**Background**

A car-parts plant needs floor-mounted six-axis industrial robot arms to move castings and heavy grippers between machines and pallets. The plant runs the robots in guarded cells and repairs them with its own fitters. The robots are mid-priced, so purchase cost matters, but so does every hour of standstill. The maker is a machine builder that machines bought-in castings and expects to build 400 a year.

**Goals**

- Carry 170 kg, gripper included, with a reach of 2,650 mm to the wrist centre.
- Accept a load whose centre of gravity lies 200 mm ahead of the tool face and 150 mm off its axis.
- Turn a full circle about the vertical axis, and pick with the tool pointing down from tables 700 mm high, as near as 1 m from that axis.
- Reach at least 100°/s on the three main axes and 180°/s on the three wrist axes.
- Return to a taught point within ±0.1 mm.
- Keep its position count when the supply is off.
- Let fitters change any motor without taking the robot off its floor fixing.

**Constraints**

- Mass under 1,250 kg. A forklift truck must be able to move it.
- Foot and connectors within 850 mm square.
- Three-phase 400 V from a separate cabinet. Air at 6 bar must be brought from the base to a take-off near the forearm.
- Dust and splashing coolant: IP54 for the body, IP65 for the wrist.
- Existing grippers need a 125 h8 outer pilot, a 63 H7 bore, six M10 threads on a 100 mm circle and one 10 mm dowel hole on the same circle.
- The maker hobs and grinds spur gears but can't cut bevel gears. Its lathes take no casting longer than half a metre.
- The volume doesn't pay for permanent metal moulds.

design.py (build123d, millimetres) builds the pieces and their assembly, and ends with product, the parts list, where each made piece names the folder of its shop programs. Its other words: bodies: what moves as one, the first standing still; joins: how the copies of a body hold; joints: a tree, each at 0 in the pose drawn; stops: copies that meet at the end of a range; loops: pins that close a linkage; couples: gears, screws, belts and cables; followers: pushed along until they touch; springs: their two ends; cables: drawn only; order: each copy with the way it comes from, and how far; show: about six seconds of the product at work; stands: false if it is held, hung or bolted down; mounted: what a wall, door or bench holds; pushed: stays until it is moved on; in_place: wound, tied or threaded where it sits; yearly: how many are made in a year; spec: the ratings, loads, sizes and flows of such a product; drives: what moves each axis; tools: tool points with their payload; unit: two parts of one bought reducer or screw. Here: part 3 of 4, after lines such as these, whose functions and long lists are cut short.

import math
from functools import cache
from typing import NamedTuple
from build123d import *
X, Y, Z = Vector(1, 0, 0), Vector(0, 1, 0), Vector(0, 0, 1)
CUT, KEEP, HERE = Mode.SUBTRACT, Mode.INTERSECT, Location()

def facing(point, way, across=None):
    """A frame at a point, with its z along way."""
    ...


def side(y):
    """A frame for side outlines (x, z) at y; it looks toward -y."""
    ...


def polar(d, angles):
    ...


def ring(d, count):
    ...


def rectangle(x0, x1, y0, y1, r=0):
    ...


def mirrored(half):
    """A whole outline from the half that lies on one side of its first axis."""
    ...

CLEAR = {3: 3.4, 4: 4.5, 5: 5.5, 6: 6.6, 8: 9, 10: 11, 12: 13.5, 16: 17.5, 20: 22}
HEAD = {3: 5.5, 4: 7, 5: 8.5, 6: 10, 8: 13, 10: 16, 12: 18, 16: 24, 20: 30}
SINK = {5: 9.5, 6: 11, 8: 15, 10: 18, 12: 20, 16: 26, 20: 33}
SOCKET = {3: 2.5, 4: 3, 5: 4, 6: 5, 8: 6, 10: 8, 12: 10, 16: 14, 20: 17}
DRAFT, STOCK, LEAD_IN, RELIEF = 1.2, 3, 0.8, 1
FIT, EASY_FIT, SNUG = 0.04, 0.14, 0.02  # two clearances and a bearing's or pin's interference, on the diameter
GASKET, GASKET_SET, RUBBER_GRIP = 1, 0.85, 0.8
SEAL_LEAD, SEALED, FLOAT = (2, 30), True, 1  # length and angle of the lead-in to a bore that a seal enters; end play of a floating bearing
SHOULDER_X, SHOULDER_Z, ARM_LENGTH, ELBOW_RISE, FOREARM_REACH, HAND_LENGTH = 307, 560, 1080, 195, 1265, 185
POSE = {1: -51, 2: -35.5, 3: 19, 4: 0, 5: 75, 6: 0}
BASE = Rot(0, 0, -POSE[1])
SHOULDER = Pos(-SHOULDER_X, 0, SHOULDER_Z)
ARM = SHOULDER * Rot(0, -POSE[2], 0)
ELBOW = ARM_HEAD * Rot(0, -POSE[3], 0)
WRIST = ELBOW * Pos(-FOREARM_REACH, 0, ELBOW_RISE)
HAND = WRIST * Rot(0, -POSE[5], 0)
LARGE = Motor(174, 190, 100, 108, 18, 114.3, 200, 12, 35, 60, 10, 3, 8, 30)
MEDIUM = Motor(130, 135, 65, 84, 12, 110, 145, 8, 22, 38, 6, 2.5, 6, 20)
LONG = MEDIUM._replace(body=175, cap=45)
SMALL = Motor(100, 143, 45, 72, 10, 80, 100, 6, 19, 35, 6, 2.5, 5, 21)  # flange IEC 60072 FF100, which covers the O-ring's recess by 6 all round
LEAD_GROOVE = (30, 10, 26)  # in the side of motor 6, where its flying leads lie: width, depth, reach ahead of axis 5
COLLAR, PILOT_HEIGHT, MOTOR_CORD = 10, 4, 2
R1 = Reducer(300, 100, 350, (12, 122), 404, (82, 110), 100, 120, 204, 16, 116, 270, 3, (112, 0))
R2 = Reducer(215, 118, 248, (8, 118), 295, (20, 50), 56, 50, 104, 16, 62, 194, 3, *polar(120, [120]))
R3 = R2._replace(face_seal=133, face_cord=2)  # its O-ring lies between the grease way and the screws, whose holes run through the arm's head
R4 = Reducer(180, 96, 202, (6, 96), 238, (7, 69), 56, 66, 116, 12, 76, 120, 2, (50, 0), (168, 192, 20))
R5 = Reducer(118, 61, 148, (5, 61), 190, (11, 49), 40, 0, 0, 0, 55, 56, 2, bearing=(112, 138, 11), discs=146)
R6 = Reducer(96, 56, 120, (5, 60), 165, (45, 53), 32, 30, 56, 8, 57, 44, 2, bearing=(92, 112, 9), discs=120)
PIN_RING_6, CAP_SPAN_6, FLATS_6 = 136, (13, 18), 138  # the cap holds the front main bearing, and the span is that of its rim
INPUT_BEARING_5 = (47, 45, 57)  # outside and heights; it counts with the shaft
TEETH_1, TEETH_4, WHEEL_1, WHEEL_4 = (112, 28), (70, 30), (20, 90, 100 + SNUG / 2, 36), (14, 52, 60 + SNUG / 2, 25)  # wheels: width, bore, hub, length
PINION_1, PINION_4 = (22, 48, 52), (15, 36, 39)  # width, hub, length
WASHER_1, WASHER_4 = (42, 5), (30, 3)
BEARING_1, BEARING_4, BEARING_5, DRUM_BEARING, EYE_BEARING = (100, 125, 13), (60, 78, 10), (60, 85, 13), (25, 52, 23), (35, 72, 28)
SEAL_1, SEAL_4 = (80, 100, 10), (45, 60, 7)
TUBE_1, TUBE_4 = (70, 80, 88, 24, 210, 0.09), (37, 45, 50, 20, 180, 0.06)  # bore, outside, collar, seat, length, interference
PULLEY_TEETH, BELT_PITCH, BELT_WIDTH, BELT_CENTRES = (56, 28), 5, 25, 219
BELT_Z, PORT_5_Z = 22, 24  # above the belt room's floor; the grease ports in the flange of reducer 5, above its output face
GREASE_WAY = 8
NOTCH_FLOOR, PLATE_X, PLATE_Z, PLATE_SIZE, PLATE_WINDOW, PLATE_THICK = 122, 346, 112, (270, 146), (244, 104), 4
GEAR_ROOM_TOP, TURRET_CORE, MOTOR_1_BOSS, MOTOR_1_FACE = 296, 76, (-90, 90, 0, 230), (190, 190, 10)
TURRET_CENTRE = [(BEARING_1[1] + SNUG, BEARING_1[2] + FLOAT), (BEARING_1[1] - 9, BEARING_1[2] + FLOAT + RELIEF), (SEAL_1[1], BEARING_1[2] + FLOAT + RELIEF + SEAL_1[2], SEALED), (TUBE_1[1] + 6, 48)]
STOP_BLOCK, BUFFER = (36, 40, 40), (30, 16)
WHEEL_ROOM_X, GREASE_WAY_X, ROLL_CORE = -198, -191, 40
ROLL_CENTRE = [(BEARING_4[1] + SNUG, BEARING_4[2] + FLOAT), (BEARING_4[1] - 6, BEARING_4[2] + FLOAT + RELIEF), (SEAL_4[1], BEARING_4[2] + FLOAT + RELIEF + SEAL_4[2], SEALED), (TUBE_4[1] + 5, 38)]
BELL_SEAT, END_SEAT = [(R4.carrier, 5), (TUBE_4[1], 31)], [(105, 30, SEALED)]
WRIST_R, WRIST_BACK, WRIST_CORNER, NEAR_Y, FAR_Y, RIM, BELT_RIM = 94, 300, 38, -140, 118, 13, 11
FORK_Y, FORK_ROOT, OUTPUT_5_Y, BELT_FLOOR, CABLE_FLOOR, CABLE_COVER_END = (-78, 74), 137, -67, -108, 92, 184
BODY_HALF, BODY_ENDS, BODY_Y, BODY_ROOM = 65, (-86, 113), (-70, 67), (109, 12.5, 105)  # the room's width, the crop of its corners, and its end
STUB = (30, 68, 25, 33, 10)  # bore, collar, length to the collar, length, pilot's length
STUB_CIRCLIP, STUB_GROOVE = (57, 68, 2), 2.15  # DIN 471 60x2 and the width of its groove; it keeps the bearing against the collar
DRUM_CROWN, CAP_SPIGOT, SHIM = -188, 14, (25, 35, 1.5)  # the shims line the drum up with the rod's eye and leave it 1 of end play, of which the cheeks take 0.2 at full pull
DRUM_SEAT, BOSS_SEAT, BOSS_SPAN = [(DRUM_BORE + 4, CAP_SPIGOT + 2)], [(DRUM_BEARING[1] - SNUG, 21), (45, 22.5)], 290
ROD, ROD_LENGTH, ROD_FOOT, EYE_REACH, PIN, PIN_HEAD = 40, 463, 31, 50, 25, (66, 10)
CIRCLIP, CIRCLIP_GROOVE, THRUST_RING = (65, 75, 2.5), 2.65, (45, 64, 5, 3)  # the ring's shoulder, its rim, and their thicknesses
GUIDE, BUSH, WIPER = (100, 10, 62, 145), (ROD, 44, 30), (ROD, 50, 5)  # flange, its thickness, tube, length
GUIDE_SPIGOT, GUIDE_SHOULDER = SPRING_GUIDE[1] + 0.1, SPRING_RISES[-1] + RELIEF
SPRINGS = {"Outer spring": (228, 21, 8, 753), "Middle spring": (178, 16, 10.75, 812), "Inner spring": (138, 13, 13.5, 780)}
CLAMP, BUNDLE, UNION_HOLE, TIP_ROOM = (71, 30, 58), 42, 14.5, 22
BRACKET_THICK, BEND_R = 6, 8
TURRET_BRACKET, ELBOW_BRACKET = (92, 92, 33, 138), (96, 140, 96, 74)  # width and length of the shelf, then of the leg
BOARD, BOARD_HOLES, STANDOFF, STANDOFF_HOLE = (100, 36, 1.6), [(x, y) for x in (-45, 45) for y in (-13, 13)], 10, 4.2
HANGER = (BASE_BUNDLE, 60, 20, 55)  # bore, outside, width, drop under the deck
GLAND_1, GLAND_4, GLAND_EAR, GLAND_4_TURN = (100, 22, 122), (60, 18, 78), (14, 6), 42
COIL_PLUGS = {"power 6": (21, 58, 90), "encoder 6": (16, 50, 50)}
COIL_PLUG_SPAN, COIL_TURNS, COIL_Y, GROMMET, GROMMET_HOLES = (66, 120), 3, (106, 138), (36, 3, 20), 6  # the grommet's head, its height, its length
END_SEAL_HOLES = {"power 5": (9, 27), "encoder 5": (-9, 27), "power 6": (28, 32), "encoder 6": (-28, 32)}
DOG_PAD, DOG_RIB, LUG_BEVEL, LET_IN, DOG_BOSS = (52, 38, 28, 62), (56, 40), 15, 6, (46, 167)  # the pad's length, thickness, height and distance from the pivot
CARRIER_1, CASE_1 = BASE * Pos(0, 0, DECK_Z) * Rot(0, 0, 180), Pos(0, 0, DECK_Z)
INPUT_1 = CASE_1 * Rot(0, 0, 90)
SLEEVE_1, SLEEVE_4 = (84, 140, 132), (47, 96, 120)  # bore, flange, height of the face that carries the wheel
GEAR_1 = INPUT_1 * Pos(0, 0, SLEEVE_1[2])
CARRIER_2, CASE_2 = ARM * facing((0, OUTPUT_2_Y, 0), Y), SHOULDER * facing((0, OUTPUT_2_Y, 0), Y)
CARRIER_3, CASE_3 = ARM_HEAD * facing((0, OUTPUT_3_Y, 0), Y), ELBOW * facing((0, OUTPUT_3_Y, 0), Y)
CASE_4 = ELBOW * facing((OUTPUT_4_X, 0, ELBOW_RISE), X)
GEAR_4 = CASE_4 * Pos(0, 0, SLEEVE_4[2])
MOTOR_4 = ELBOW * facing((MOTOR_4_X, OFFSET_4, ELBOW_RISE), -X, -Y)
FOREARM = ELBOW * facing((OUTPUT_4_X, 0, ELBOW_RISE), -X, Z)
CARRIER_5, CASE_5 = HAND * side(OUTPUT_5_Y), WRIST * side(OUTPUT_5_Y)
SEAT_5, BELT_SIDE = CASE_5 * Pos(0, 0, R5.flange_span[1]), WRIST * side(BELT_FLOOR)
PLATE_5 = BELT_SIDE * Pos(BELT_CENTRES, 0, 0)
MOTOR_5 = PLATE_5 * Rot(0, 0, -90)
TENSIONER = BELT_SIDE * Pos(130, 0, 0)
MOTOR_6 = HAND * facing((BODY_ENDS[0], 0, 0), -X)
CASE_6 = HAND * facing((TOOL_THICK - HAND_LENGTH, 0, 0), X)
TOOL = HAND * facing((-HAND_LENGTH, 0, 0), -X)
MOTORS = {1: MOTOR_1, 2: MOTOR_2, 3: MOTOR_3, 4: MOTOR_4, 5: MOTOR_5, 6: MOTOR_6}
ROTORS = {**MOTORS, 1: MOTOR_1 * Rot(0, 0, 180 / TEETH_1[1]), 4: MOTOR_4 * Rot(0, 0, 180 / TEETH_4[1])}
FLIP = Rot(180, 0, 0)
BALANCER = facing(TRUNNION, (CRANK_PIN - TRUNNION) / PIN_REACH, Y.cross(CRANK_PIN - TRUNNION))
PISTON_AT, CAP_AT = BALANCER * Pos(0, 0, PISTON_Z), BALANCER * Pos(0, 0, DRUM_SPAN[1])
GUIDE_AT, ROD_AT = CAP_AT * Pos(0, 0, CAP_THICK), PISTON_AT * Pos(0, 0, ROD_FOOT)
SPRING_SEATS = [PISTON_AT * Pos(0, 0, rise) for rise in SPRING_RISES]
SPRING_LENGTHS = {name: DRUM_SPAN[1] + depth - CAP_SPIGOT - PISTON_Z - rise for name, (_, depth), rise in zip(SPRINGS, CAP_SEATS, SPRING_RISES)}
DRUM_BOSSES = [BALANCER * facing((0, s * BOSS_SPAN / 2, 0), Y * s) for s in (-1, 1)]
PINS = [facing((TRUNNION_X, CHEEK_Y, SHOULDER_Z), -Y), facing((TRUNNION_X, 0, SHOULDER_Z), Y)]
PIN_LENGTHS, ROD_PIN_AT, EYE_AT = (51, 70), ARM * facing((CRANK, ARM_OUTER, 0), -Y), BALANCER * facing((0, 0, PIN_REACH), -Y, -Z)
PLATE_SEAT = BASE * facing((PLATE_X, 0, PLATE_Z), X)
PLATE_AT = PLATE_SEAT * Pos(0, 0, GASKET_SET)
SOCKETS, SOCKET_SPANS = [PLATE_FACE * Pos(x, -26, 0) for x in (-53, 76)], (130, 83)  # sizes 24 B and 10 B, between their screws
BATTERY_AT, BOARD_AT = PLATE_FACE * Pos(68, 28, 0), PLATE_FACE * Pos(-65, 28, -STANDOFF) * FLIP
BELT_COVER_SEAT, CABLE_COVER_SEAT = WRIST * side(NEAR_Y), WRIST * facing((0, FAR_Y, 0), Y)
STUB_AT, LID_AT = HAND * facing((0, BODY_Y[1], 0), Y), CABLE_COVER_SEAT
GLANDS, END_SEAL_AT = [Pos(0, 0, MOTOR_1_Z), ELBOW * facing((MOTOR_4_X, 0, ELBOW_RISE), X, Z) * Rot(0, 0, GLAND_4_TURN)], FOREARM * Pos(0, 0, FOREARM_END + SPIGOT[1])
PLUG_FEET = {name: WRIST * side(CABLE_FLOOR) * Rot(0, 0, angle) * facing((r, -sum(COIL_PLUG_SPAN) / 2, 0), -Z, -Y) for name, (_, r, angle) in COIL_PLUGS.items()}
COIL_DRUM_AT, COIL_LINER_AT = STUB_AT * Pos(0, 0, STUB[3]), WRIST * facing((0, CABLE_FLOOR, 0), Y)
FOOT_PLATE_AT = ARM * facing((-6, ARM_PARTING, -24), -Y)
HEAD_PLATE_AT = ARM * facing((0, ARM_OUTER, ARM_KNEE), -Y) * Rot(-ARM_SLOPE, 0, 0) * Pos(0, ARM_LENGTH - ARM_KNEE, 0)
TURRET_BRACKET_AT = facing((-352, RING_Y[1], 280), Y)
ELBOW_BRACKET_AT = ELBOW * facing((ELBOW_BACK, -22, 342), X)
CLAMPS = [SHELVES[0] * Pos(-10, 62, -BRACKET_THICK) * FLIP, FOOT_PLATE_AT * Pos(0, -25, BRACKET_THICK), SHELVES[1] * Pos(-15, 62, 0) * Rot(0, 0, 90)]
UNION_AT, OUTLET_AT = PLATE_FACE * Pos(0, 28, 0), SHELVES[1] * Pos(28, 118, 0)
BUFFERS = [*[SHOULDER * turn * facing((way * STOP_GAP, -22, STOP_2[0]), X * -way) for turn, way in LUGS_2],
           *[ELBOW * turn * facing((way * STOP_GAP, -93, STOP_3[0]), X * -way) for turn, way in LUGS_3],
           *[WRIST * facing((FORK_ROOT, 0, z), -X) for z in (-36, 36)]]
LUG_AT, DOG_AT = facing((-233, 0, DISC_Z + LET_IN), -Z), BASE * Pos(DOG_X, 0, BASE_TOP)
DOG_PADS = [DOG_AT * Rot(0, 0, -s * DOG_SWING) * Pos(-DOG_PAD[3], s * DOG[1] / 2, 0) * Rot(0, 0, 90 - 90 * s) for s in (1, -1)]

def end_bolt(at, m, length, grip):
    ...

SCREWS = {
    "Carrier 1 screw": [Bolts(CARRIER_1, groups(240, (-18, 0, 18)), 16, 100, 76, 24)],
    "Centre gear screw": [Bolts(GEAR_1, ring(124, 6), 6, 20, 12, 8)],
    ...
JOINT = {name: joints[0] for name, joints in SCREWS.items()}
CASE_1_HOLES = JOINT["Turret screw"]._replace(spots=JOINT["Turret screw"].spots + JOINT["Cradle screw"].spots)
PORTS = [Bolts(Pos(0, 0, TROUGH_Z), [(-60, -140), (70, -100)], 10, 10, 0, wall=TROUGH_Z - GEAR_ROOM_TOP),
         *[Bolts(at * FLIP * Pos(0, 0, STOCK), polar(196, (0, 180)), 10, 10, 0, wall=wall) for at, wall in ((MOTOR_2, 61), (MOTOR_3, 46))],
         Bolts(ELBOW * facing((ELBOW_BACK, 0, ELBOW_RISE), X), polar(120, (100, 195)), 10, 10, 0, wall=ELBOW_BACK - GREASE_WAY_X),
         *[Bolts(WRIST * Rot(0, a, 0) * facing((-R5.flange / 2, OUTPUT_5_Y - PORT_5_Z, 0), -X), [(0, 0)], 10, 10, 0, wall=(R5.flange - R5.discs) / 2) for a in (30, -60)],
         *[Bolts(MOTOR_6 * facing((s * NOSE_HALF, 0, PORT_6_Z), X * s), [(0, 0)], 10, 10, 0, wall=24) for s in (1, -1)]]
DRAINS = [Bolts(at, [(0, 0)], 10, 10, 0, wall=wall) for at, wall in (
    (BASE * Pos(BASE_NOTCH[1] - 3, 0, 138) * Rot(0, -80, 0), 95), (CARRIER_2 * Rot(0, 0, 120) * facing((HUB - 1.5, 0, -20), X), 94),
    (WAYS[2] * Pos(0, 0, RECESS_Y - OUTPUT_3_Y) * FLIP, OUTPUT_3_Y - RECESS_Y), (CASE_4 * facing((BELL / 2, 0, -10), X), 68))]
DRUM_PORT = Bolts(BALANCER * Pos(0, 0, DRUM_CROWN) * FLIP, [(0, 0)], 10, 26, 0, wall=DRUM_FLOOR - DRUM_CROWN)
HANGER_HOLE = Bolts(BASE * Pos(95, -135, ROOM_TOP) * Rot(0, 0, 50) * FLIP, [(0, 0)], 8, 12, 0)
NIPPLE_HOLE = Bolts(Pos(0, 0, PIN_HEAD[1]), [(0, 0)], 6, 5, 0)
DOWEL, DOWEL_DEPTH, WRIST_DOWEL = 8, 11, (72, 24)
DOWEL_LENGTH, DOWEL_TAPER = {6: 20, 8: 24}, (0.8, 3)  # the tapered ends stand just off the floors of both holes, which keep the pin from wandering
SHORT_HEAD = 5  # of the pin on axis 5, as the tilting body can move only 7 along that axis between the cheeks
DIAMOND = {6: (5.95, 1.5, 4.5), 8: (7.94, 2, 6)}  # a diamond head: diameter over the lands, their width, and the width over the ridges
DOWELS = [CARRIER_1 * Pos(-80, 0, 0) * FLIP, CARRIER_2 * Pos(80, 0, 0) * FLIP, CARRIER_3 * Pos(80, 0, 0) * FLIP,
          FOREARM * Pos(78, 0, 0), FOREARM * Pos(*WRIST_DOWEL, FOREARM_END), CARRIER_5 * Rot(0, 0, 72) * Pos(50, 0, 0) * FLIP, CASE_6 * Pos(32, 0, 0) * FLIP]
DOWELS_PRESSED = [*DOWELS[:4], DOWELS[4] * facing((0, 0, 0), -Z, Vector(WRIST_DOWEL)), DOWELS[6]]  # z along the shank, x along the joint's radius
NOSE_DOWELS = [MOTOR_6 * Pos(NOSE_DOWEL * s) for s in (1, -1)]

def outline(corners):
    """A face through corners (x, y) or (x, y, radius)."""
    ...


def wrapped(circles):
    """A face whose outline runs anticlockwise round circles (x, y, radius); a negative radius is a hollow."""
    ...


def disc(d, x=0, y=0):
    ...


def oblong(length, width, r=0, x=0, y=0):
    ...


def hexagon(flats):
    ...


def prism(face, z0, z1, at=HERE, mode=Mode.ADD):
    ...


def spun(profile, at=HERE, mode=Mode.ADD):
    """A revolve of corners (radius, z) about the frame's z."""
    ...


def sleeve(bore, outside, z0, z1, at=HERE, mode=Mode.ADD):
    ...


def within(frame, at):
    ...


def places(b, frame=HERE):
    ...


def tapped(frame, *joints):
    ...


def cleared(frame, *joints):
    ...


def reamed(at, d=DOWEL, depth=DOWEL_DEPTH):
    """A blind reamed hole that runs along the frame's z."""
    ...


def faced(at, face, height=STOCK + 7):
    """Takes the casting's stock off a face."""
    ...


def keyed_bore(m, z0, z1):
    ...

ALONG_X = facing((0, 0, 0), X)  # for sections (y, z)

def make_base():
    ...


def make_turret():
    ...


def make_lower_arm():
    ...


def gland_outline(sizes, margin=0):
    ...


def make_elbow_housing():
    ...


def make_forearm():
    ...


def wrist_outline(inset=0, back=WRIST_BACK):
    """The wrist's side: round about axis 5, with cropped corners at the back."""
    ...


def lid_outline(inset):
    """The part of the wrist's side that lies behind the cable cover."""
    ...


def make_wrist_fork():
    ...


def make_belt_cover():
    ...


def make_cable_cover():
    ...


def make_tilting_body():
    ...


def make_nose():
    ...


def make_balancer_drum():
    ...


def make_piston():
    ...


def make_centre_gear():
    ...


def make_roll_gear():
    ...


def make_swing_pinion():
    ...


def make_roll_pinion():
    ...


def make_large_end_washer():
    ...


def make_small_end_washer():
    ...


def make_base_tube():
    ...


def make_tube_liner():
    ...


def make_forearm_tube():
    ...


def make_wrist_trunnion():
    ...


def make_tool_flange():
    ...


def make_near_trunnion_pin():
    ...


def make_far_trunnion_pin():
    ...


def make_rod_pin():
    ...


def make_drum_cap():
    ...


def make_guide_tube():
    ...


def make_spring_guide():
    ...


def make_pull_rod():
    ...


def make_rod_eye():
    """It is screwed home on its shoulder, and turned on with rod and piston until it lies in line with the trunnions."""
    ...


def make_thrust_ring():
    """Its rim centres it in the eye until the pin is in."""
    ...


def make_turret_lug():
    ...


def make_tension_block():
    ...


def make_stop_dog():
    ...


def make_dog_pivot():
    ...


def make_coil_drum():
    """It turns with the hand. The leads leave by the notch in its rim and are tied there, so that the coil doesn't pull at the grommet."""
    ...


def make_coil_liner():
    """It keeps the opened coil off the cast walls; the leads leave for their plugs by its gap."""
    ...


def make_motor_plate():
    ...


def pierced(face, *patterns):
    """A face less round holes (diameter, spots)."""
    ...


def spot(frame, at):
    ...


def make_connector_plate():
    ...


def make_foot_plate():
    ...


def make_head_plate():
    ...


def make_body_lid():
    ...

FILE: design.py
def bracket(sizes, screws):
    """A leg on the casting, and a shelf bent back from it."""
    width, length, leg_width, leg = sizes
    t, edge = BRACKET_THICK, width / 2
    with BuildPart() as part:
        prism(outline([(-leg, 0), (0, 0, BEND_R), (0, -length), (t, -length), (t, t, BEND_R + t), (-leg, t)]), -edge, edge, ALONG_X)
        if leg_width < width:
            prism(outline(rectangle(-edge, edge - leg_width, -leg, t)), -BEND_R - 15, t, mode=CUT)
        cleared(screws.at, screws)
    return part.part


def make_turret_bracket():
    with BuildPart() as part:
        add(bracket(TURRET_BRACKET, SCREWS["Bracket screw"][0]))
        tapped(TURRET_BRACKET_AT, SCREWS["Clamp screw"][0])
    return part.part


def make_elbow_bracket():
    with BuildPart() as part:
        add(bracket(ELBOW_BRACKET, SCREWS["Bracket screw"][3]))
        tapped(ELBOW_BRACKET_AT, SCREWS["Clamp screw"][2], JOINT["Outlet screw"])
    return part.part


def gasket(outer, inner, screws):
    with BuildPart() as part:
        prism(pierced(outer.cut(inner).face(), (CLEAR[screws.size], screws.spots)), 0, GASKET)
    return part.part


def make_belt_gasket():
    return gasket(wrist_outline(0.5), wrist_outline(RIM), JOINT["Belt cover screw"])


def make_cable_gasket():
    return gasket(wrist_outline(0.5, CABLE_COVER_END), wrist_outline(RIM, CABLE_COVER_END), JOINT["Cable cover screw"])


def make_plate_gasket():
    return gasket(oblong(*PLATE_SIZE, 6), oblong(*PLATE_WINDOW, 10), JOINT["Plate screw"])


def make_lid_gasket():
    return gasket(lid_outline(1), lid_outline(RIM + 2), JOINT["Lid screw"])


def make_battery_board():
    with BuildPart() as part:
        prism(pierced(oblong(*BOARD[:2]), (3.2, BOARD_HOLES)), 0, BOARD[2])
    return part.part


# ---------------------------------------------------------------- bought units and standard parts

def motor_inside(m):
    """Bore of the stator, the bearings' outside and width, and the z of each bearing and of the brake's front."""
    width = 0.5 * m.shaft
    return 0.6 * m.frame, 2.2 * m.shaft, width, (-4 - width, 4 - m.body), 0.25 * m.frame + 8 + width - m.body


def motor_plugs(m):
    """Where the power lead and the encoder lead leave, in the motor's frame."""
    if m is SMALL:
        return [facing(((m.frame - LEAD_GROOVE[1]) / 2, y, BODY_ENDS[0] + LEAD_GROOVE[2]), -Z) for y in (GROMMET_HOLES, -GROMMET_HOLES)]
    if m is MEDIUM:
        return [facing((s * 55, 10, 12 - m.body - m.cap), Y) for s in (-1, 1)]
    return [facing((s * (m.frame - m.plug) / 2, 0.8 * m.plug, -m.body - m.plug / 2), Y) for s in (1, -1)]


@cache
def make_stator(m):
    half, crop, notch = m.frame / 2, (m.circle / 2 + m.bolt + 0.5) * math.sqrt(2), m.circle / 2 / math.sqrt(2) - HEAD[m.bolt] / 2 - 2
    bore, seat, width, bearings, _ = motor_inside(m)
    with BuildPart() as part:
        prism(outline(mirrored([(-half, half - crop), (half - crop, -half), (crop - half, -half), (half, half - crop)])), -m.body, 0)
        for turn in range(0, 360, 90):
            prism(outline(rectangle(notch, m.frame, notch, m.frame, m.bolt)), -m.body, -m.flange, Rot(0, 0, turn), CUT)
            for z in (0.25 * m.body, 0.7 * m.body):  # seams of the end shields
                prism(oblong(2, m.frame, 0, half), -z - 1.5, -z, Rot(0, 0, turn), CUT)
        r = (m.pilot - FIT) / 2
        spun([(0, 0), (r, 0), (r, PILOT_HEIGHT - 0.5), (r - 0.5, PILOT_HEIGHT), (0, PILOT_HEIGHT)])
        prism(disc(m.shaft + 9), -m.body, PILOT_HEIGHT, mode=CUT)
        prism(disc(seat), bearings[1], bearings[0] + width, mode=CUT)
        prism(disc(bore), bearings[1] + width, bearings[0], mode=CUT)
        if m is SMALL:
            prism(oblong(2 * LEAD_GROOVE[1], LEAD_GROOVE[0], 2, half), -m.body, BODY_ENDS[0] + LEAD_GROOVE[2], mode=CUT)
        elif m is not MEDIUM:
            for at in motor_plugs(m):
                prism(disc(m.plug - 2), -m.plug / 2, 0, at)
                prism(oblong(m.plug, m.plug + 2, 3), -1.3 * m.plug, -m.plug / 2, at)
        for x, y in ring(m.circle, 4):
            prism(disc(CLEAR[m.bolt], x, y), -m.flange, 0, mode=CUT)
    return part.part


def keyed_shaft(m, collar):
    """A shaft end with its key after DIN 6885 and its tapped centre."""
    r = (m.shaft - FIT / 2) / 2
    spun([(0, -4), (r + 4, -4), (r + 4, collar), (r, collar), (r, m.shaft_length - 1), (r - 1, m.shaft_length), (0, m.shaft_length)])
    prism(oblong(2 * m.key_rise + 2, m.key - FIT, 0, m.shaft / 2 - 1), collar + 1, m.shaft_length - 2)
    tapped(HERE, shaft_thread(m))


def shaft_thread(m):
    return end_bolt(HERE, m, 2.25 * m.end_screw, 0)


@cache
def make_rotor(m):
    bore, _, _, bearings, brake = motor_inside(m)
    with BuildPart() as part:
        prism(disc(m.shaft - 0.1), -m.body - m.cap / 2, -4)
        prism(disc(bore - 2), brake + 3, bearings[0] - 3)
        keyed_shaft(m, COLLAR)
    return part.part


@cache
def make_brake(m):
    bore, _, width, bearings, brake = motor_inside(m)
    with BuildPart() as part:
        sleeve(m.shaft + 1, bore, bearings[1] + width, brake)
        sleeve(0.8 * bore, bore, brake - 7, brake - 4, mode=CUT)
    return part.part


@cache
def make_encoder(m):
    with BuildPart() as part:
        prism(oblong(m.cap_width, m.cap_width, m.cap_width * (0.12 if m is LARGE else 0.45)), -m.body - m.cap, -m.body)
        fillet(part.faces().sort_by(Axis.Z)[0].edges(), 4)
        prism(disc(m.shaft + 1), -m.body - m.cap / 2 - 1, -m.body, mode=CUT)
        for at in motor_plugs(m) if m is MEDIUM else ():  # angled M17 sockets with their plugs
            prism(disc(m.plug), -20, 0, at)
            prism(oblong(2 * m.plug, m.plug, 3, math.copysign(m.plug / 2 - 1, -at.position.X)), -36, -20, at)
    return part.part


@cache
def make_ring(bore, outside, width):
    with BuildPart() as part:
        sleeve(bore, outside, 0, width)
    return part.part


def motor_bearings(m, *axes):
    _, seat, width, bearings, _ = motor_inside(m)
    return [MOTORS[k] * Pos(0, 0, z) * make_ring(m.shaft, seat, width) for k in axes for z in bearings]


@cache
def make_race(bearing, outer):
    """One ring of a bearing; the balls or rollers count with the inner one."""
    bore, outside, width = bearing
    middle, ball = (bore + outside) / 2, (outside - bore) / 4
    with BuildPart() as part:
        if outer:
            sleeve(middle + 0.1, outside, 0, width)
            sleeve(bore, middle + ball + 0.1, width / 4 - 0.05, 0.75 * width + 0.05, mode=CUT)
        else:
            sleeve(bore, middle, 0, width)
            sleeve(bore, middle + ball, width / 4, 0.75 * width)
    return part.part


def main_bearing(r):
    """Bore, outside and width of a reducer's two main bearings, and their heights."""
    depth = (r.body - r.carrier) / 2
    bore, outside, width = r.bearing or (r.carrier - depth, r.carrier + depth, min(1.2 * depth, 22))
    return bore, outside, width, (r.body_span[0] + 2, r.length - 2 - width)


def main_bearings(r, *frames):
    bore, outside, width, heights = main_bearing(r)
    return [at * Pos(0, 0, z) * make_ring(bore, outside, width) for at in frames for z in heights]


def disc_span(r):
    """The heights between which the two cycloid discs lie."""
    _, _, width, heights = main_bearing(r)
    return heights[0] + width + 2, heights[1] - 2


def disc_room(r):
    first, last = disc_span(r)
    prism(disc(r.discs + 1), first - 0.5, last + 0.5, mode=CUT)


def seal_groove(r, z):
    sleeve(r.body - 1.6 * r.cord, r.body, z - 0.7 * r.cord, z + 0.7 * r.cord, mode=CUT)


def make_case(r, frame, screws, threaded):
    (low, high), (under, over), body = r.body_span, r.flange_span, (r.body - FIT) / 2
    bore, outside, width, heights = main_bearing(r)
    with BuildPart() as part:
        spun([(r.carrier / 2 + 0.1, low), (body - LEAD_IN, low), (body, low + LEAD_IN), (body, under), (r.flange / 2, under), (r.flange / 2, over), (body, over),
              (body, high - LEAD_IN), (body - LEAD_IN, high), (r.carrier / 2 + 0.1, high)])
        for z in heights:
            sleeve(bore, outside, z, z + width, mode=CUT)
        seal_groove(r, r.seal_at)
        (tapped if threaded else cleared)(frame, screws)
    return part.part


def make_pitch_case():
    with BuildPart() as part:
        add(make_case(R5, CASE_5, JOINT["Case 5 screw"], True))
        disc_room(R5)
        tapped(CASE_5, *PORTS[4:6])
    return part.part


def make_hand_case(cap):
    """The case of reducer 6, or the cap that is screwed to its front."""
    with BuildPart() as part:
        add(make_case(R6, CASE_6, JOINT["Reducer 6 screw"], True))
        sleeve(R6.body - 1, PIN_RING_6, CAP_SPAN_6[0], R6.flange_span[0])
        prism(oblong(FLATS_6, FLATS_6), *((0, CAP_SPAN_6[1]) if cap else (CAP_SPAN_6[1], R6.body_span[1])), mode=KEEP)
        disc_room(R6)
        cleared(CASE_6, JOINT["Case 6 screw" if cap else "Nose screw"])
        if not cap:
            tapped(CASE_6, JOINT["Case 6 screw"])
    return part.part


def make_carrier(r, frame, screws, threaded, dowel, dowel_depth=DOWEL_DEPTH):
    bore, outside, width, heights = main_bearing(r)
    rim, cord = (r.carrier - FIT) / 2, r.face_cord or r.cord
    with BuildPart() as part:
        spun([(0, 0), (rim - LEAD_IN, 0), (rim, LEAD_IN), (rim, r.length), (0, r.length)])
        for z in heights:
            sleeve(bore - 0.1, outside, z - 0.05, z + width + 0.05, mode=CUT)
        first, last = disc_span(r)
        if r.discs:
            prism(disc(r.discs), first, last)
        for z in (first, (first + last) / 2, last):  # the two cycloid discs lie between these gaps; their lobes are left off
            sleeve(bore, max(outside, r.discs), z - 0.5, z + 0.5, mode=CUT)
        for x, y in polar(r.cranks, (0, 120, 240)) if r.cranks else ():
            gear = r.cranks - r.sun - 0.6
            prism(disc(gear / 2, x, y), r.length, r.length + 2)
            prism(disc(gear, x, y), r.length + 2, r.length + 2 + r.gear_width)
        prism(disc(r.bore), 0 if r in (R1, R4) else 0.4 * r.length, r.length, mode=CUT)
        if r.way:
            prism(disc(GREASE_WAY, *r.way), 0, r.length + r.gear_width + 2, mode=CUT)
        sleeve(r.face_seal - 0.4 * cord, r.face_seal + 2.4 * cord, 0, 0.8 * cord, mode=CUT)
        (tapped if threaded else cleared)(frame, screws)
        reamed(within(frame, dowel) * FLIP, depth=dowel_depth)
    return part.part


def make_pitch_carrier():
    d, low, high = INPUT_BEARING_5
    with BuildPart() as part:
        add(make_carrier(R5, CARRIER_5, JOINT["Carrier 5 screw"], False, DOWELS[5], SHORT_HEAD - 1))
        prism(disc(d + 0.1), low - 0.05, high + 0.05, mode=CUT)
    return part.part


def make_input_sleeve(r, sizes, wheel_sizes, screws):
    bore, flange, top = sizes
    under, spigot = r.length + r.gear_width + 4, (wheel_sizes[1] - FIT) / 2
    with BuildPart() as part:
        spun([(bore / 2, r.length - 20), (r.bore / 2 - 0.05, r.length - 20), (r.bore / 2 - 0.05, r.length + 0.1), (r.sun / 2, r.length + 0.1), (r.sun / 2, under), (flange / 2, under),
              (flange / 2, top), (spigot, top), (spigot, top + 3.5), (spigot - 0.5, top + 4), (bore / 2, top + 4)])
        tapped(screws.at * Pos(0, 0, -top), screws)
    return part.part


@cache
def make_input_gear(r, m, end, beyond=0):
    """In the motor's frame; it may reach beyond the face that the shaft's screw bears on."""
    with BuildPart() as part:
        sleeve(CLEAR[m.end_screw], r.sun, COLLAR, m.shaft_length + end + beyond)
        faced(Pos(0, 0, m.shaft_length + end), disc(SINK[m.end_screw]), beyond + 1)
        keyed_bore(m, COLLAR, m.shaft_length + 1)
    return part.part


def make_input_shaft():
    """Of reducer 5, in the belt's frame."""
    top = R5.length + BELT_FLOOR - OUTPUT_5_Y
    with BuildPart() as part:
        keyed_shaft(MEDIUM, 2 * COLLAR)
        prism(disc(R5.bore - 0.1), top - 0.6 * R5.length + 0.1, top - RELIEF)
        prism(disc(INPUT_BEARING_5[0]), *INPUT_BEARING_5[1:], Pos(0, 0, top - R5.length))
    return part.part


def pulley_diameter(teeth):
    return teeth * BELT_PITCH / math.pi - 1.14


def make_pulley(teeth, collar, flanged):
    d, top = pulley_diameter(teeth), BELT_Z + BELT_WIDTH + 1
    with BuildPart() as part:
        prism(pierced(disc(d), (3.2, ring(d - 1, teeth))), BELT_Z - 1, top)
        prism(disc(38), collar, BELT_Z)
        for z in (BELT_Z - 2, top) if flanged else ():
            prism(disc(d + 6), z, z + 1)
        keyed_bore(MEDIUM, collar, top)
        prism(disc(WASHER_4[0] + 1), MEDIUM.shaft_length + 1, top + 1, mode=CUT)
    return part.part

def make_belt():  # its teeth are left off
    with BuildPart() as part:
        for back, mode in ((1.7, Mode.ADD), (0, CUT)):
            prism(wrapped([(x, 0, pulley_diameter(teeth) / 2 + back) for x, teeth in zip((0, BELT_CENTRES), PULLEY_TEETH)]), BELT_Z, BELT_Z + BELT_WIDTH, mode=mode)
    return part.part


@cache
def make_o_ring(bore, cord):
    with BuildPart() as part:
        Torus((bore + cord) / 2, cord / 2)
    return part.part


def case_seal(r):
    return round(r.body - 1.6 * r.cord), r.cord


@cache
def make_screw(size, length):
    with BuildPart() as part:
        r, head = size / 2, HEAD[size] / 2
        spun([(0, -length), (r - 0.4, -length), (r, 0.4 - length), (r, 0), (head, 0), (head, 0.9 * size), (head - 0.1 * size, size), (0, size)])
        prism(hexagon(SOCKET[size]), 0.45 * size, size, mode=CUT)
    return part.part


def screws(name):
    return [at * Pos(0, 0, b.grip) * make_screw(b.size, b.length) for b in SCREWS[name] for at in places(b)]


def make_plug():
    with BuildPart() as part:
        prism(disc(10), -10, 0)
        prism(hexagon(5), -5, 0, mode=CUT)
    return part.part


@cache
def make_dowel(d, length):
    with BuildPart() as part:
        prism(disc(d), 0, length)
        chamfer(part.edges().filter_by(GeomType.CIRCLE), d / 10)
    return part.part


@cache
def make_diamond_dowel(d, short=0):
    """Its round shank, p6 in H7, is pressed into the link; its head, below z = 0, is relieved on four sides, and may be short."""
    (head, land, ridge), r, half = (size / 2 for size in DIAMOND[d]), (d + SNUG) / 2, DOWEL_LENGTH[d] / 2
    (drop, lead), tip = DOWEL_TAPER, short or half
    apex = math.sqrt(head ** 2 - land ** 2) * ridge / (ridge - land)
    with BuildPart() as part:
        spun([(0, -tip), (head - drop, -tip), (head, min(lead, tip / 3) - tip), (head, 0), (0, 0)])
        prism(outline(mirrored([(-ridge, 0), (0, -apex), (ridge, 0)])), -half, 0, mode=KEEP)
        spun([(0, 0), (r, 0), (r, half - lead), (r - drop, half), (0, half)])
    return part.part


def make_nipple():
    with BuildPart() as part:
        spun([(0, -5), (3, -5), (3, 4), (2.2, 7), (3.2, 9, 1), (2, 11), (0, 11)])
        prism(hexagon(8), 0, 4)
    return part.part


def make_buffer():
    with BuildPart() as part:
        spun([(0, -10), (4, -10), (4, 0), (BUFFER[0] / 2, 0), (BUFFER[0] / 2, BUFFER[1], 2), (0, BUFFER[1])])
    return part.part


def make_dog_pad():  # its steel back, 14 thick, is drawn in one with the polyurethane
    length, thick, height, _ = DOG_PAD
    with BuildPart() as part:
        prism(oblong(length, thick, 3, 0, thick / 2), 0, height)
        cleared(DOG_PADS[0], JOINT["Pad screw"])
    return part.part


def make_circlip(bore, outside, thick):  # its eyes are left off
    with BuildPart() as part:
        add(make_ring(bore, outside, thick))
        prism(oblong(bore, 16, 0, bore / 2), 0, thick, mode=CUT)
    return part.part


def spring(name):
    outside, wire = SPRINGS[name][:2]
    return make_ring(outside - 2 * wire, outside, SPRING_LENGTHS[name])


def make_outer_spring():
    return spring("Outer spring")


def make_middle_spring():
    return spring("Middle spring")


def make_inner_spring():
    return spring("Inner spring")


def make_clamp():  # its two halves are drawn as one
    with BuildPart() as part:
        prism(oblong(*CLAMP[:2], 4), 0, CLAMP[2])
        prism(disc(BUNDLE, 0, CLAMP[2] / 2), -CLAMP[1], CLAMP[1], side(0), CUT)
        cleared(CLAMPS[0], JOINT["Clamp screw"])
    return part.part


def make_gland(k):  # its two halves and its rubber insert are drawn as one
    sizes, bore = (GLAND_1, GLAND_4)[k], (TURRET_CENTRE, ROLL_CENTRE)[k][-1][0]
    (outside, height, _), r = sizes, bore / 2 - EASY_FIT
    with BuildPart() as part:
        spun([(0, -5), (r - LEAD_IN, -5), (r, LEAD_IN - 5), (r, 0), (outside / 2, 0), (outside / 2, height, 3), (0, height)])
        prism(gland_outline(sizes, 1), 0, GLAND_EAR[1])
        cleared(GLANDS[k], SCREWS["Gland screw"][k])
        for name in END_SEAL_HOLES if k else LEADS:
            d, u, v = LEADS[name]
            prism(disc(d, *spot(GLANDS[k], Pos(strand(IN_GLANDS[2 * k], u, v)[-1][1]))), -5, height, mode=CUT)
    return part.part


def make_end_seal():
    """Its own two plates and four screws, which squeeze the rubber by a tenth against bore and leads, are left off"""
    d, length, _ = END_SEAT[0]
    with BuildPart() as part:
        prism(pierced(disc(d + RUBBER_GRIP), *[(LEADS[name][0], [at]) for name, at in END_SEAL_HOLES.items()]), -length, 0)
    return part.part


def make_grommet():
    (head, height, length), r = GROMMET, (STUB[0] + RUBBER_GRIP) / 2
    with BuildPart() as part:
        spun([(0, -length), (r, -length, 1), (r, 0), (head / 2, 0), (head / 2, height, 1), (0, height)])
        for name, s in zip(COIL_PLUGS, (1, -1)):
            prism(disc(LEADS[name][0], 0, s * GROMMET_HOLES), -length, height, mode=CUT)
    return part.part


def make_inline_plug(name):
    """A keyed plug, its coupling nut and its socket, on a foot"""
    half, height, r = (COIL_PLUG_SPAN[1] - COIL_PLUG_SPAN[0]) / 2, COIL_Y[0] - CABLE_FLOOR, COIL_PLUGS[name][0] / 2
    with BuildPart() as part:
        prism(oblong(34, 30, 3, 0, 9), 0, JOINT["Plug foot screw"].grip)
        prism(oblong(10, 12, 0, 12), 0, height)
        spun([(0, -half), (r - 2, -half), (r - 2, -10), (r, -10), (r, 4), (r - 1, 4), (r - 1, half), (0, half)], facing((0, 0, height), X))
        cleared(JOINT["Plug foot screw"].at, JOINT["Plug foot screw"])
    return part.part


def make_hanger():
    bore, outside, width, drop = HANGER
    with BuildPart() as part:
        prism(disc(HANGER_HOLE.size), -HANGER_HOLE.length, 0)
        prism(hexagon(13), 0, drop - bore / 2)
        sleeve(bore, outside, -width / 2, width / 2, facing((0, 0, drop), X))
    return part.part


def make_socket(k):
    """A heavy-duty panel socket, keyed, with its two locking levers"""
    span = SOCKET_SPANS[k]
    half = span / 2 - 9.5
    with BuildPart() as part:
        prism(oblong(span + 10, 43, 4), 0, 5)
        prism(oblong(span - 10, 43, 5), 5, 29)
        prism(oblong(2 * half, 34, 2), -20, 0)
        prism(outline([(-half, -17), (half, -17), (half, 17), (6 - half, 17), (-half, 11)]), 12, 29, mode=CUT)
        for y in (-23, 23):
            prism(oblong(span - 33, 3, 0, 0, y), 14, 27)
        cleared(SOCKETS[k], SCREWS["Socket screw"][k])
    return part.part


def make_battery_box():
    with BuildPart() as part:
        sleeve(3.5, 7.6, -8, 0)  # spout that takes the lead through the plate
        prism(oblong(100, 36, 4), 0, 3)
        prism(oblong(72, 36, 4), 3, 24)
        cleared(BATTERY_AT, JOINT["Battery screw"])
    return part.part


def make_nut(d, flats, height):
    with BuildPart() as part:
        prism(pierced(hexagon(flats), (d, [(0, 0)])), 0, height)
    return part.part


def make_jack_screw():
    b = JOINT["Jack screw"]
    with BuildPart() as part:
        prism(disc(b.size), -b.length, 0)
        prism(hexagon(HEAD[b.size]), 0, 4)
    return part.part


def make_union():
    """A bulkhead union for 8 mm air tube"""
    with BuildPart() as part:
        add(make_nut(8, 17, 4))
        sleeve(8, 14, -15, 16)
    return part.part


def make_air_outlet():
    height = JOINT["Outlet screw"].grip
    with BuildPart() as part:
        prism(oblong(36, 24, 2), 0, height)
        sleeve(8, 13, -20, 20, facing((0, 0, height / 2), Y))
        prism(disc(8, 0, height / 2), -20, 20, side(0), CUT)
        cleared(OUTLET_AT, JOINT["Outlet screw"])
    return part.part


# ---------------------------------------------------------------- harness

def way(body, frame, point, heading):
    start = (frame * Pos(*point)).position
    return body, start, ((frame * Pos(Vector(point) + Vector(heading))).position - start).normalized()


CLAMP_Z = CLAMP[2] / 2
# From the hanger the harness lies in a free loop round the base's room before it rises: 1450 lies between hanger and turret gland to take the turn of axis 1
BASE_LOOP = [way("base", HANGER_HOLE.at, (0, 0, HANGER[3]), (-1, 0, 0)), way("base", BASE, (-120, -262, 32), (-1, 0, 0)), way("base", BASE, (-280, 0, 30), (0, 1, 0)),
             way("base", BASE, (-115, 235, 30), (1, 0, 0)), way("base", BASE, (0, 125, 32), (0, -1, 0))]
TRUNK = [way("base", BASE, (0, 95, 32), (0, -1, 0)), way("base", BASE, (0, 0, 125), (0, 0, 1)), *[way("turret", GLANDS[0], (0, 0, z), (0, 0, 1)) for z in (-6, GLAND_1[1] + 1)],
         way("turret", HERE, (-70, 12, 425), (-1, 0.55, 0.15)), way("turret", HERE, (-130, 100, 418), (-0.45, 1, -0.2)), way("turret", HERE, (-257, 205, 365), (-1, 0.1, -0.35)),
         way("turret", CLAMPS[0], (0, 62, CLAMP_Z + 2), (0, -1, -0.08)), way("turret", CLAMPS[0], (0, -24, CLAMP_Z), (0, -1, 0)),
         way("turret", HERE, (-362, -200, 232), (0.15, -1, -0.1)), way("turret", HERE, (-355, -268, 320), (0, 0.1, 1)),
         way("arm", CLAMPS[1], (0, -24, CLAMP_Z), (0, 1, 0)), way("arm", CLAMPS[1], (0, 40, CLAMP_Z), (0, 1, 0)), way("arm", ARM, (25, -205, 520), (0.06, -0.04, 1)),
         way("arm", ARM, (46, -223, 985), (0, 0, 1)), way("arm", ARM, (-20, -280, 1080), (-1, -0.15, -0.1)),
         way("elbow", ELBOW, (-218, -190, 195), (-0.4, 0.4, 1)), way("elbow", CLAMPS[2], (0, 30, CLAMP_Z), (0, -1, 0)), way("elbow", CLAMPS[2], (0, -17, CLAMP_Z), (0, -1, 0)),
         way("elbow", ELBOW, (-165, 52, 376), (1, 0, 0)), way("elbow", ELBOW, (-92, 4, 268), (0, -0.2, -1)), *[way("elbow", GLANDS[1], (0, 0, z), (0, 0, -1)) for z in (GLAND_4[1] + 1, -6)],
         way("forearm", WRIST, (600, 0, 0), (-1, 0, 0))]
IN_GLANDS, SPREAD = (2, 3, 21, 22), 1.1  # the points of the trunk at which a gland holds the leads apart
# Each lead's diameter and its place in the bundle's section
LEADS = {"power 1": (14, 0, 17), "power 2": (14, 0, -17), "power 3": (14, -10, 0), "power 4": (10, 11, 9), "power 5": (9, 1, 5.5), "power 6": (8, 1, -5.5),
         "encoder 1": (7, -17, 9), "encoder 2": (7, -17, -9), "encoder 3": (7, -9, 11), "encoder 4": (7, -9, -11), "encoder 5": (7, 8, 0), "encoder 6": (6, 8.5, -10), "air": (8, 15, -4.5)}


def strand(last, u, v):
    """The base's loop and the trunk up to its point last, moved aside to a lead's place."""
    across, points = Z.cross(BASE_LOOP[0][2]), []
    for k, (body, point, heading) in enumerate(BASE_LOOP + TRUNK[:last + 1], -len(BASE_LOOP)):
        if points:
            middle = points[-1][2] + heading
            across -= middle * (2 * across.dot(middle) / middle.dot(middle))
        points.append((body, point + (across * u + heading.cross(across) * v) * (SPREAD if k in IN_GLANDS else 1), heading))
    return points


def plug_end(name, k):
    """The inner (0) or outer (1) end of an in-line plug, heading for the coil."""
    _, r, angle = COIL_PLUGS[name]
    return way("forearm", WRIST * side(COIL_Y[0]) * Rot(0, 0, angle), (r, -COIL_PLUG_SPAN[k], 0), (0, 1, 0))


def coil(name):
    """A flying lead of motor 6: from its plug up round the drum in a loose helix, which opens and closes as the hand tilts, in at the drum's notch and down through the grommet."""
    (_, r, first), signal, steps = COIL_PLUGS[name], name.startswith("encoder"), 8 * COIL_TURNS
    hole, sweep = GROMMET_HOLES * (-1 if signal else 1), 360 * COIL_TURNS + 90 + POSE[5] - first
    bend, (low, high) = (r + hole) / (1 + math.sqrt(2)), COIL_Y
    turns = [WRIST * side(low + (high - low) * k / steps) * Rot(0, 0, first + sweep * k / steps) for k in range(steps + 1)]
    inward = [turns[-1] * Pos(r - bend, 0, 0) * Rot(0, 0, angle) for angle in (70, 135)]
    return {"d": LEADS[name][0], "finish": "black rubber", "through": [
        plug_end(name, 0), *[way("forearm", at, (r, 0, 0), (0, 1, 0)) for at in turns], *[way("forearm", at, (bend, 0, 0), (0, 1, 0)) for at in inward],
        *[way("hand", STUB_AT, (0, hole, rise), (0, 0, -1)) for rise in (high - bend - BODY_Y[1], 5)], way("hand", MOTOR_6 * motor_plugs(SMALL)[signal], (0, 0, 0), (0, 0, -1))]}


def lead(name):
    d, u, v = LEADS[name]
    if name == "air":
        head, last = [way("base", UNION_AT, (0, 0, -15), (0, 0, -1)), way("base", BASE, (235, 6, 68), (-1, 0, -0.7))], 18
        tail = [way("elbow", OUTLET_AT, (0, -20, JOINT["Outlet screw"].grip / 2), (0, 1, 0))]
    else:
        signal, axis = name.startswith("encoder"), int(name[-1])
        head = [way("base", SOCKETS[signal], (SOCKET_SPANS[signal] / 4 * (axis % 3 - 1), 8 if axis > 3 else -8, -20), (0, 0, -1))]
        body, motor, last = {1: ("turret", LARGE, 3), 2: ("turret", LARGE, 5), 3: ("elbow", LARGE, 18), 4: ("elbow", LONG, 18), 5: ("forearm", MEDIUM, 23), 6: ("forearm", SMALL, 23)}[axis]
        s = 1 if signal else -1
        tail = {1: [way(body, HERE, (-62 * s, 22, 490), (-0.2 * s, 0.3, 1))],
                2: [way(body, SHOULDER, (125, 270, 80 * s - 15), (-0.1, 1, 0.4))],
                3: [way(body, ELBOW, (-200, 205, 320), (0.1, 0.5, -1)), *([way(body, ELBOW, (-192, 205, 110), (0.1, 0.1, -1)), way(body, ELBOW, (-130, 238, 62), (1, 0.3, 0))] if signal else
                                                                        [way(body, ELBOW, (-60, 250, 170), (1, 0, -0.6))])],
                4: [way(body, ELBOW, (-130, 100 + 30 * s, 350), (1, 0.1 * s, -0.1))],
                5: [way(body, WRIST, (276, 51, -33 * s), (-1, 0.85, -0.85 * s))],
                6: [way(body, WRIST, (208, 42, -55 * s), (-1, 0.35, 0)), way(body, WRIST, (164, 88, -55 * s), (-0.75, 1, 0))]}[axis]
        if name in END_SEAL_HOLES:
            tail = [*[way(body, END_SEAL_AT, (*END_SEAL_HOLES[name], z), (0, 0, 1)) for z in (-END_SEAT[0][1] - 1, 1)], *tail]
        if name in COIL_PLUGS:
            tail.append(plug_end(name, 1))
        else:
            tail.append(way(body, MOTORS[axis] * motor_plugs(motor)[signal], (0, 0, 0), (0, 0, -1)))
    return {"d": d, "finish": "black rubber", "through": [*head, *strand(last, u, v), *tail]}


if __name__ == "__main__":
    plug, buffer, dog_pad, clamp, nipple, small_washer = make_plug(), make_buffer(), make_dog_pad(), make_clamp(), make_nipple(), make_small_end_washer()
    bearing_1, bearing_4 = Pos(0, 0, GEAR_ROOM_TOP), ELBOW * facing((WHEEL_ROOM_X, 0, ELBOW_RISE), X)
    bearing_5, squeezed = WRIST * side(CABLE_FLOOR), Pos(0, 0, (GASKET_SET - GASKET) / 2)
    drum_bearings, eye_bearing = [at * Pos(0, 0, -BOSS_SEAT[0][1]) for at in DRUM_BOSSES], EYE_AT * Pos(0, 0, -EYE_BEARING[2] / 2)
    earths, in_step = [b.at for b in SCREWS["Earth screw"]], Pos(0, 0, 0.4 * MOTOR_CORD)
    assembly = Compound(children=[
        BASE * make_base(),  # Base-1
        CARRIER_1 * make_base_tube(),  # Base tube-1
        CARRIER_1 * Pos(0, 0, TUBE_1[4] - TUBE_1[3]) * make_tube_liner(),  # Tube liner-1
        PLATE_SEAT * squeezed * make_plate_gasket(),  # Plate gasket-1
        PLATE_AT * make_connector_plate(),  # Connector plate-1
        SOCKETS[0] * make_socket(0),  # Power socket-1
        SOCKETS[1] * make_socket(1),  # Signal socket-1
        BATTERY_AT * make_battery_box(),  # Battery box-1
        BOARD_AT * make_battery_board(),  # Battery board-1
        *[at * Pos(0, 0, -STANDOFF) * make_ring(3, STANDOFF_HOLE, STANDOFF) for at in places(JOINT["Board screw"])],  # Standoff
        UNION_AT * make_union(),  # Air union-1
        UNION_AT * Pos(0, 0, -PLATE_THICK) * FLIP * make_nut(14, 17, 4),  # Union nut-1
        OUTLET_AT * make_air_outlet(),  # Air outlet-1
        HANGER_HOLE.at * make_hanger(),  # Harness hanger-1
        *[at * make_ring(8.4, 16, 1.6) for at in earths],  # Earth washer
        *[at * Pos(0, 0, 1.6) * make_ring(8.2, 14.8, 2) for at in earths],  # Spring washer
        DOG_AT * make_stop_dog(),  # Stop dog-1
        JOINT["Dog screw"].at * make_dog_pivot(),  # Dog pivot-1
        *[at * dog_pad for at in DOG_PADS],  # Stop pad
        HERE * make_turret(),  # Turret-1
        LUG_AT * make_turret_lug(),  # Turret lug-1
        GLANDS[0] * make_gland(0),  # Turret gland-1
        TURRET_BRACKET_AT * make_turret_bracket(),  # Turret bracket-1
        CASE_1 * make_case(R1, CASE_1, CASE_1_HOLES, True),  # Reducer 1 case-1
        CARRIER_1 * make_carrier(R1, CARRIER_1, JOINT["Carrier 1 screw"], False, DOWELS[0]),  # Reducer 1 carrier-1
        INPUT_1 * make_input_sleeve(R1, SLEEVE_1, WHEEL_1, JOINT["Centre gear screw"]),  # Reducer 1 input-1
        *main_bearings(R1, CASE_1),  # Reducer 1 bearing
        GEAR_1 * make_centre_gear(),  # Centre gear-1
        bearing_1 * make_race(BEARING_1, False),  # Centre bearing inner-1
        bearing_1 * make_race(BEARING_1, True),  # Centre bearing outer-1
        bearing_1 * Pos(0, 0, BEARING_1[2] + FLOAT + RELIEF) * make_ring(*SEAL_1),  # Centre seal-1
        ROTORS[1] * Pos(0, 0, COLLAR) * make_swing_pinion(),  # Swing pinion-1
        ROTORS[1] * Pos(0, 0, COLLAR + PINION_1[2]) * make_large_end_washer(),  # Large end washer-1
        ARM * make_lower_arm(),  # Lower arm-1
        FOOT_PLATE_AT * make_foot_plate(),  # Foot plate-1
        HEAD_PLATE_AT * make_head_plate(),  # Head plate-1
        CASE_2 * make_case(R2, CASE_2, JOINT["Case 2 screw"], True),  # Reducer 2 case-1
        CARRIER_2 * make_carrier(R2, CARRIER_2, JOINT["Carrier 2 screw"], False, DOWELS[1]),  # Reducer 2 carrier-1
        ROTORS[2] * make_input_gear(R2, LARGE, 10, 20),  # Reducer 2 input-1
        *main_bearings(R2, CASE_2),  # Reducer 2 bearing
        ELBOW * make_elbow_housing(),  # Elbow housing-1
        ELBOW_BRACKET_AT * make_elbow_bracket(),  # Elbow bracket-1
        GLANDS[1] * make_gland(1),  # Elbow gland-1
        CASE_3 * make_case(R3, CASE_3, JOINT["Case 3 screw"], False),  # Reducer 3 case-1
        CARRIER_3 * make_carrier(R3, CARRIER_3, JOINT["Carrier 3 screw"], True, DOWELS[2]),  # Reducer 3 carrier-1
        ROTORS[3] * make_input_gear(R3, LARGE, 10),  # Reducer 3 input-1
        *main_bearings(R3, CASE_3),  # Reducer 3 bearing
        CASE_4 * make_case(R4, CASE_4, JOINT["Case 4 screw"], False),  # Reducer 4 case-1
        CASE_4 * make_carrier(R4, CASE_4, JOINT["Forearm screw"], True, DOWELS[3]),  # Reducer 4 carrier-1
        CASE_4 * make_input_sleeve(R4, SLEEVE_4, WHEEL_4, JOINT["Roll gear screw"]),  # Reducer 4 input-1
        *main_bearings(R4, CASE_4),  # Reducer 4 bearing
        GEAR_4 * make_roll_gear(),  # Roll gear-1
        bearing_4 * make_race(BEARING_4, False),  # Roll bearing inner-1
        bearing_4 * make_race(BEARING_4, True),  # Roll bearing outer-1
        bearing_4 * Pos(0, 0, BEARING_4[2] + FLOAT + RELIEF) * make_ring(*SEAL_4),  # Roll seal-1
        ROTORS[4] * Pos(0, 0, COLLAR) * make_roll_pinion(),  # Roll pinion-1
        *[at * Pos(0, 0, z) * small_washer for at, z in ((ROTORS[4], COLLAR + PINION_4[2]), (MOTOR_5, MEDIUM.shaft_length + 1), (BELT_SIDE, MEDIUM.shaft_length + 1))],  # Small end washer
        FOREARM * make_forearm(),  # Forearm-1
        CASE_4 * make_forearm_tube(),  # Forearm tube-1
        END_SEAL_AT * make_end_seal(),  # Forearm seal-1
        WRIST * make_wrist_fork(),  # Wrist fork-1
        BELT_COVER_SEAT * squeezed * make_belt_gasket(),  # Belt gasket-1
        BELT_COVER_SEAT * Pos(0, 0, GASKET_SET) * make_belt_cover(),  # Belt cover-1
        CABLE_COVER_SEAT * squeezed * make_cable_gasket(),  # Cable gasket-1
        CABLE_COVER_SEAT * Pos(0, 0, GASKET_SET) * make_cable_cover(),  # Cable cover-1
        PLATE_5 * make_motor_plate(),  # Motor plate-1
        TENSIONER * make_tension_block(),  # Tension block-1
        MOTOR_5 * make_pulley(PULLEY_TEETH[1], COLLAR, True),  # Motor pulley-1
        BELT_SIDE * make_pulley(PULLEY_TEETH[0], 2 * COLLAR, False),  # Reducer pulley-1
        BELT_SIDE * make_belt(),  # Belt-1
        CASE_5 * make_pitch_case(),  # Reducer 5 case-1
        CARRIER_5 * make_pitch_carrier(),  # Reducer 5 carrier-1
        BELT_SIDE * make_input_shaft(),  # Reducer 5 input-1
        *main_bearings(R5, CASE_5),  # Reducer 5 bearing
        bearing_5 * make_race(BEARING_5, False),  # Wrist bearing inner-1
        bearing_5 * make_race(BEARING_5, True),  # Wrist bearing outer-1
        bearing_5 * Pos(0, 0, BEARING_5[2]) * make_circlip(*STUB_CIRCLIP),  # Wrist circlip-1
        STUB_AT * make_wrist_trunnion(),  # Wrist trunnion-1
        COIL_DRUM_AT * make_grommet(),  # Trunnion grommet-1
        COIL_DRUM_AT * make_coil_drum(),  # Coil drum-1
        COIL_LINER_AT * make_coil_liner(),  # Coil liner-1
        PLUG_FEET["power 6"] * make_inline_plug("power 6"),  # Wrist power plug-1
        PLUG_FEET["encoder 6"] * make_inline_plug("encoder 6"),  # Wrist signal plug-1
        HAND * make_tilting_body(),  # Tilting body-1
        LID_AT * squeezed * make_lid_gasket(),  # Lid gasket-1
        LID_AT * Pos(0, 0, GASKET_SET) * make_body_lid(),  # Body lid-1
        MOTOR_6 * make_nose(),  # Nose-1
        CASE_6 * make_hand_case(cap=False),  # Reducer 6 case-1
        CASE_6 * make_hand_case(cap=True),  # Reducer 6 cap-1
        CASE_6 * make_carrier(R6, CASE_6, JOINT["Flange screw"], True, DOWELS[6]),  # Reducer 6 carrier-1
        MOTOR_6 * make_input_gear(R6, SMALL, 6),  # Reducer 6 input-1
        *main_bearings(R6, CASE_6),  # Reducer 6 bearing
        TOOL * make_tool_flange(),  # Tool flange-1
        *[MOTORS[k] * make_stator(LARGE) for k in (1, 2, 3)],  # Large stator
        *[ROTORS[k] * make_rotor(LARGE) for k in (1, 2, 3)],  # Large rotor
        *[MOTORS[k] * make_brake(LARGE) for k in (1, 2, 3)],  # Large brake
        *[MOTORS[k] * make_encoder(LARGE) for k in (1, 2, 3)],  # Large encoder
        *motor_bearings(LARGE, 1, 2, 3),  # Large motor bearing
        MOTOR_4 * make_stator(LONG),  # Long stator-1
        ROTORS[4] * make_rotor(LONG),  # Long rotor-1
        MOTOR_4 * make_brake(LONG),  # Long brake-1
        MOTOR_4 * make_encoder(LONG),  # Long encoder-1
        *motor_bearings(LONG, 4),  # Long motor bearing
        MOTOR_5 * make_stator(MEDIUM),  # Medium stator-1
        MOTOR_5 * make_rotor(MEDIUM),  # Medium rotor-1
        MOTOR_5 * make_brake(MEDIUM),  # Medium brake-1
        MOTOR_5 * make_encoder(MEDIUM),  # Medium encoder-1
        *motor_bearings(MEDIUM, 5),  # Medium motor bearing
        MOTOR_6 * make_stator(SMALL),  # Small stator-1
        MOTOR_6 * make_rotor(SMALL),  # Small rotor-1
        MOTOR_6 * make_brake(SMALL),  # Small brake-1
        MOTOR_6 * make_encoder(SMALL),  # Small encoder-1
        *motor_bearings(SMALL, 6),  # Small motor bearing
        *[MOTORS[k] * in_step * make_o_ring(round(LARGE.pilot), MOTOR_CORD) for k in (1, 2, 3)],  # Large motor seal
        MOTOR_4 * in_step * make_o_ring(LONG.pilot, MOTOR_CORD),  # Long motor seal-1

        MOTOR_6 * in_step * make_o_ring(SMALL.pilot, MOTOR_CORD),  # Small motor seal-1
        CASE_1 * Pos(0, 0, R1.seal_at) * make_o_ring(*case_seal(R1)),  # Case seal 1-1
        CASE_2 * Pos(0, 0, R2.seal_at) * make_o_ring(*case_seal(R2)),  # Case seal 2-1
        CASE_3 * Pos(0, 0, R3.seal_at) * make_o_ring(*case_seal(R3)),  # Case seal 3-1
        CASE_4 * Pos(0, 0, R4.seal_at) * make_o_ring(*case_seal(R4)),  # Case seal 4-1
        CASE_5 * Pos(0, 0, R5.seal_at) * make_o_ring(*case_seal(R5)),  # Case seal 5-1
        CASE_6 * Pos(0, 0, R6.seal_at) * make_o_ring(*case_seal(R6)),  # Case seal 6-1
        CASE_1 * Pos(0, 0, 0.4 * R1.cord) * make_o_ring(R1.face_seal, R1.cord),  # Face seal 1-1
        CASE_2 * Pos(0, 0, 0.4 * R2.cord) * make_o_ring(R2.face_seal, R2.cord),  # Face seal 2-1
        CASE_3 * Pos(0, 0, 0.4 * R3.face_cord) * make_o_ring(R3.face_seal, R3.face_cord),  # Face seal 3-1
        CASE_4 * Pos(0, 0, 0.4 * R4.cord) * make_o_ring(R4.face_seal, R4.cord),  # Face seal 4-1
        CASE_5 * Pos(0, 0, 0.4 * R5.cord) * make_o_ring(R5.face_seal, R5.cord),  # Face seal 5-1
        CASE_6 * Pos(0, 0, 0.4 * R6.cord) * make_o_ring(R6.face_seal, R6.cord),  # Face seal 6-1
        BALANCER * make_balancer_drum(),  # Balancer drum-1
        CAP_AT * make_drum_cap(),  # Drum cap-1
        GUIDE_AT * make_guide_tube(),  # Guide tube-1
        *[GUIDE_AT * Pos(0, 0, GUIDE[1] - z) * make_ring(ROD + 2 * FIT, *BUSH[1:]) for z in (WIPER[2] + BUSH[2] + 1, GUIDE[3])],  # Rod bush
        GUIDE_AT * Pos(0, 0, GUIDE[1] - WIPER[2]) * make_ring(*WIPER),  # Rod wiper-1
        PISTON_AT * make_piston(),  # Piston-1
        ROD_AT * make_pull_rod(),  # Pull rod-1
        EYE_AT * make_rod_eye(),  # Rod eye-1
        eye_bearing * make_race(EYE_BEARING, False),  # Eye bearing inner-1
        eye_bearing * make_race(EYE_BEARING, True),  # Eye bearing outer-1
        eye_bearing * Pos(0, 0, EYE_BEARING[2]) * make_circlip(*CIRCLIP),  # Eye circlip-1
        eye_bearing * Pos(0, 0, -THRUST_RING[2]) * make_thrust_ring(),  # Thrust ring-1
        SPRING_SEATS[0] * make_outer_spring(),  # Outer spring-1
        SPRING_SEATS[1] * make_middle_spring(),  # Middle spring-1
        SPRING_SEATS[2] * make_inner_spring(),  # Inner spring-1
        PISTON_AT * Pos(0, 0, GUIDE_SHOULDER) * make_spring_guide(),  # Spring guide-1
        *[at * Pos(0, 0, DRUM_BEARING[2]) * make_ring(*SHIM) for at in drum_bearings],  # Shim washer
        *[at * make_race(DRUM_BEARING, False) for at in drum_bearings],  # Drum bearing inner
        *[at * make_race(DRUM_BEARING, True) for at in drum_bearings],  # Drum bearing outer
        PINS[0] * make_near_trunnion_pin(),  # Near trunnion pin-1
        PINS[1] * make_far_trunnion_pin(),  # Far trunnion pin-1
        ROD_PIN_AT * make_rod_pin(),  # Rod pin-1
        *[at * NIPPLE_HOLE.at * nipple for at in PINS],  # Grease nipple
        *[at * buffer for at in BUFFERS],  # Buffer
        *[at * clamp for at in CLAMPS],  # Harness clamp
        *[at * plug for port in (*PORTS, DRUM_PORT, DRAINS[0]) for at in places(port)],  # Grease plug
        *[port.at * plug for port in DRAINS[1:]],  # Drain plug
        *[at * make_diamond_dowel(DOWEL) for at in DOWELS_PRESSED],  # Dowel
        DOWELS[5] * make_diamond_dowel(DOWEL, SHORT_HEAD),  # Short dowel-1
        NOSE_DOWELS[0] * Pos(0, 0, -8) * make_dowel(6, 16),  # Nose dowel-1
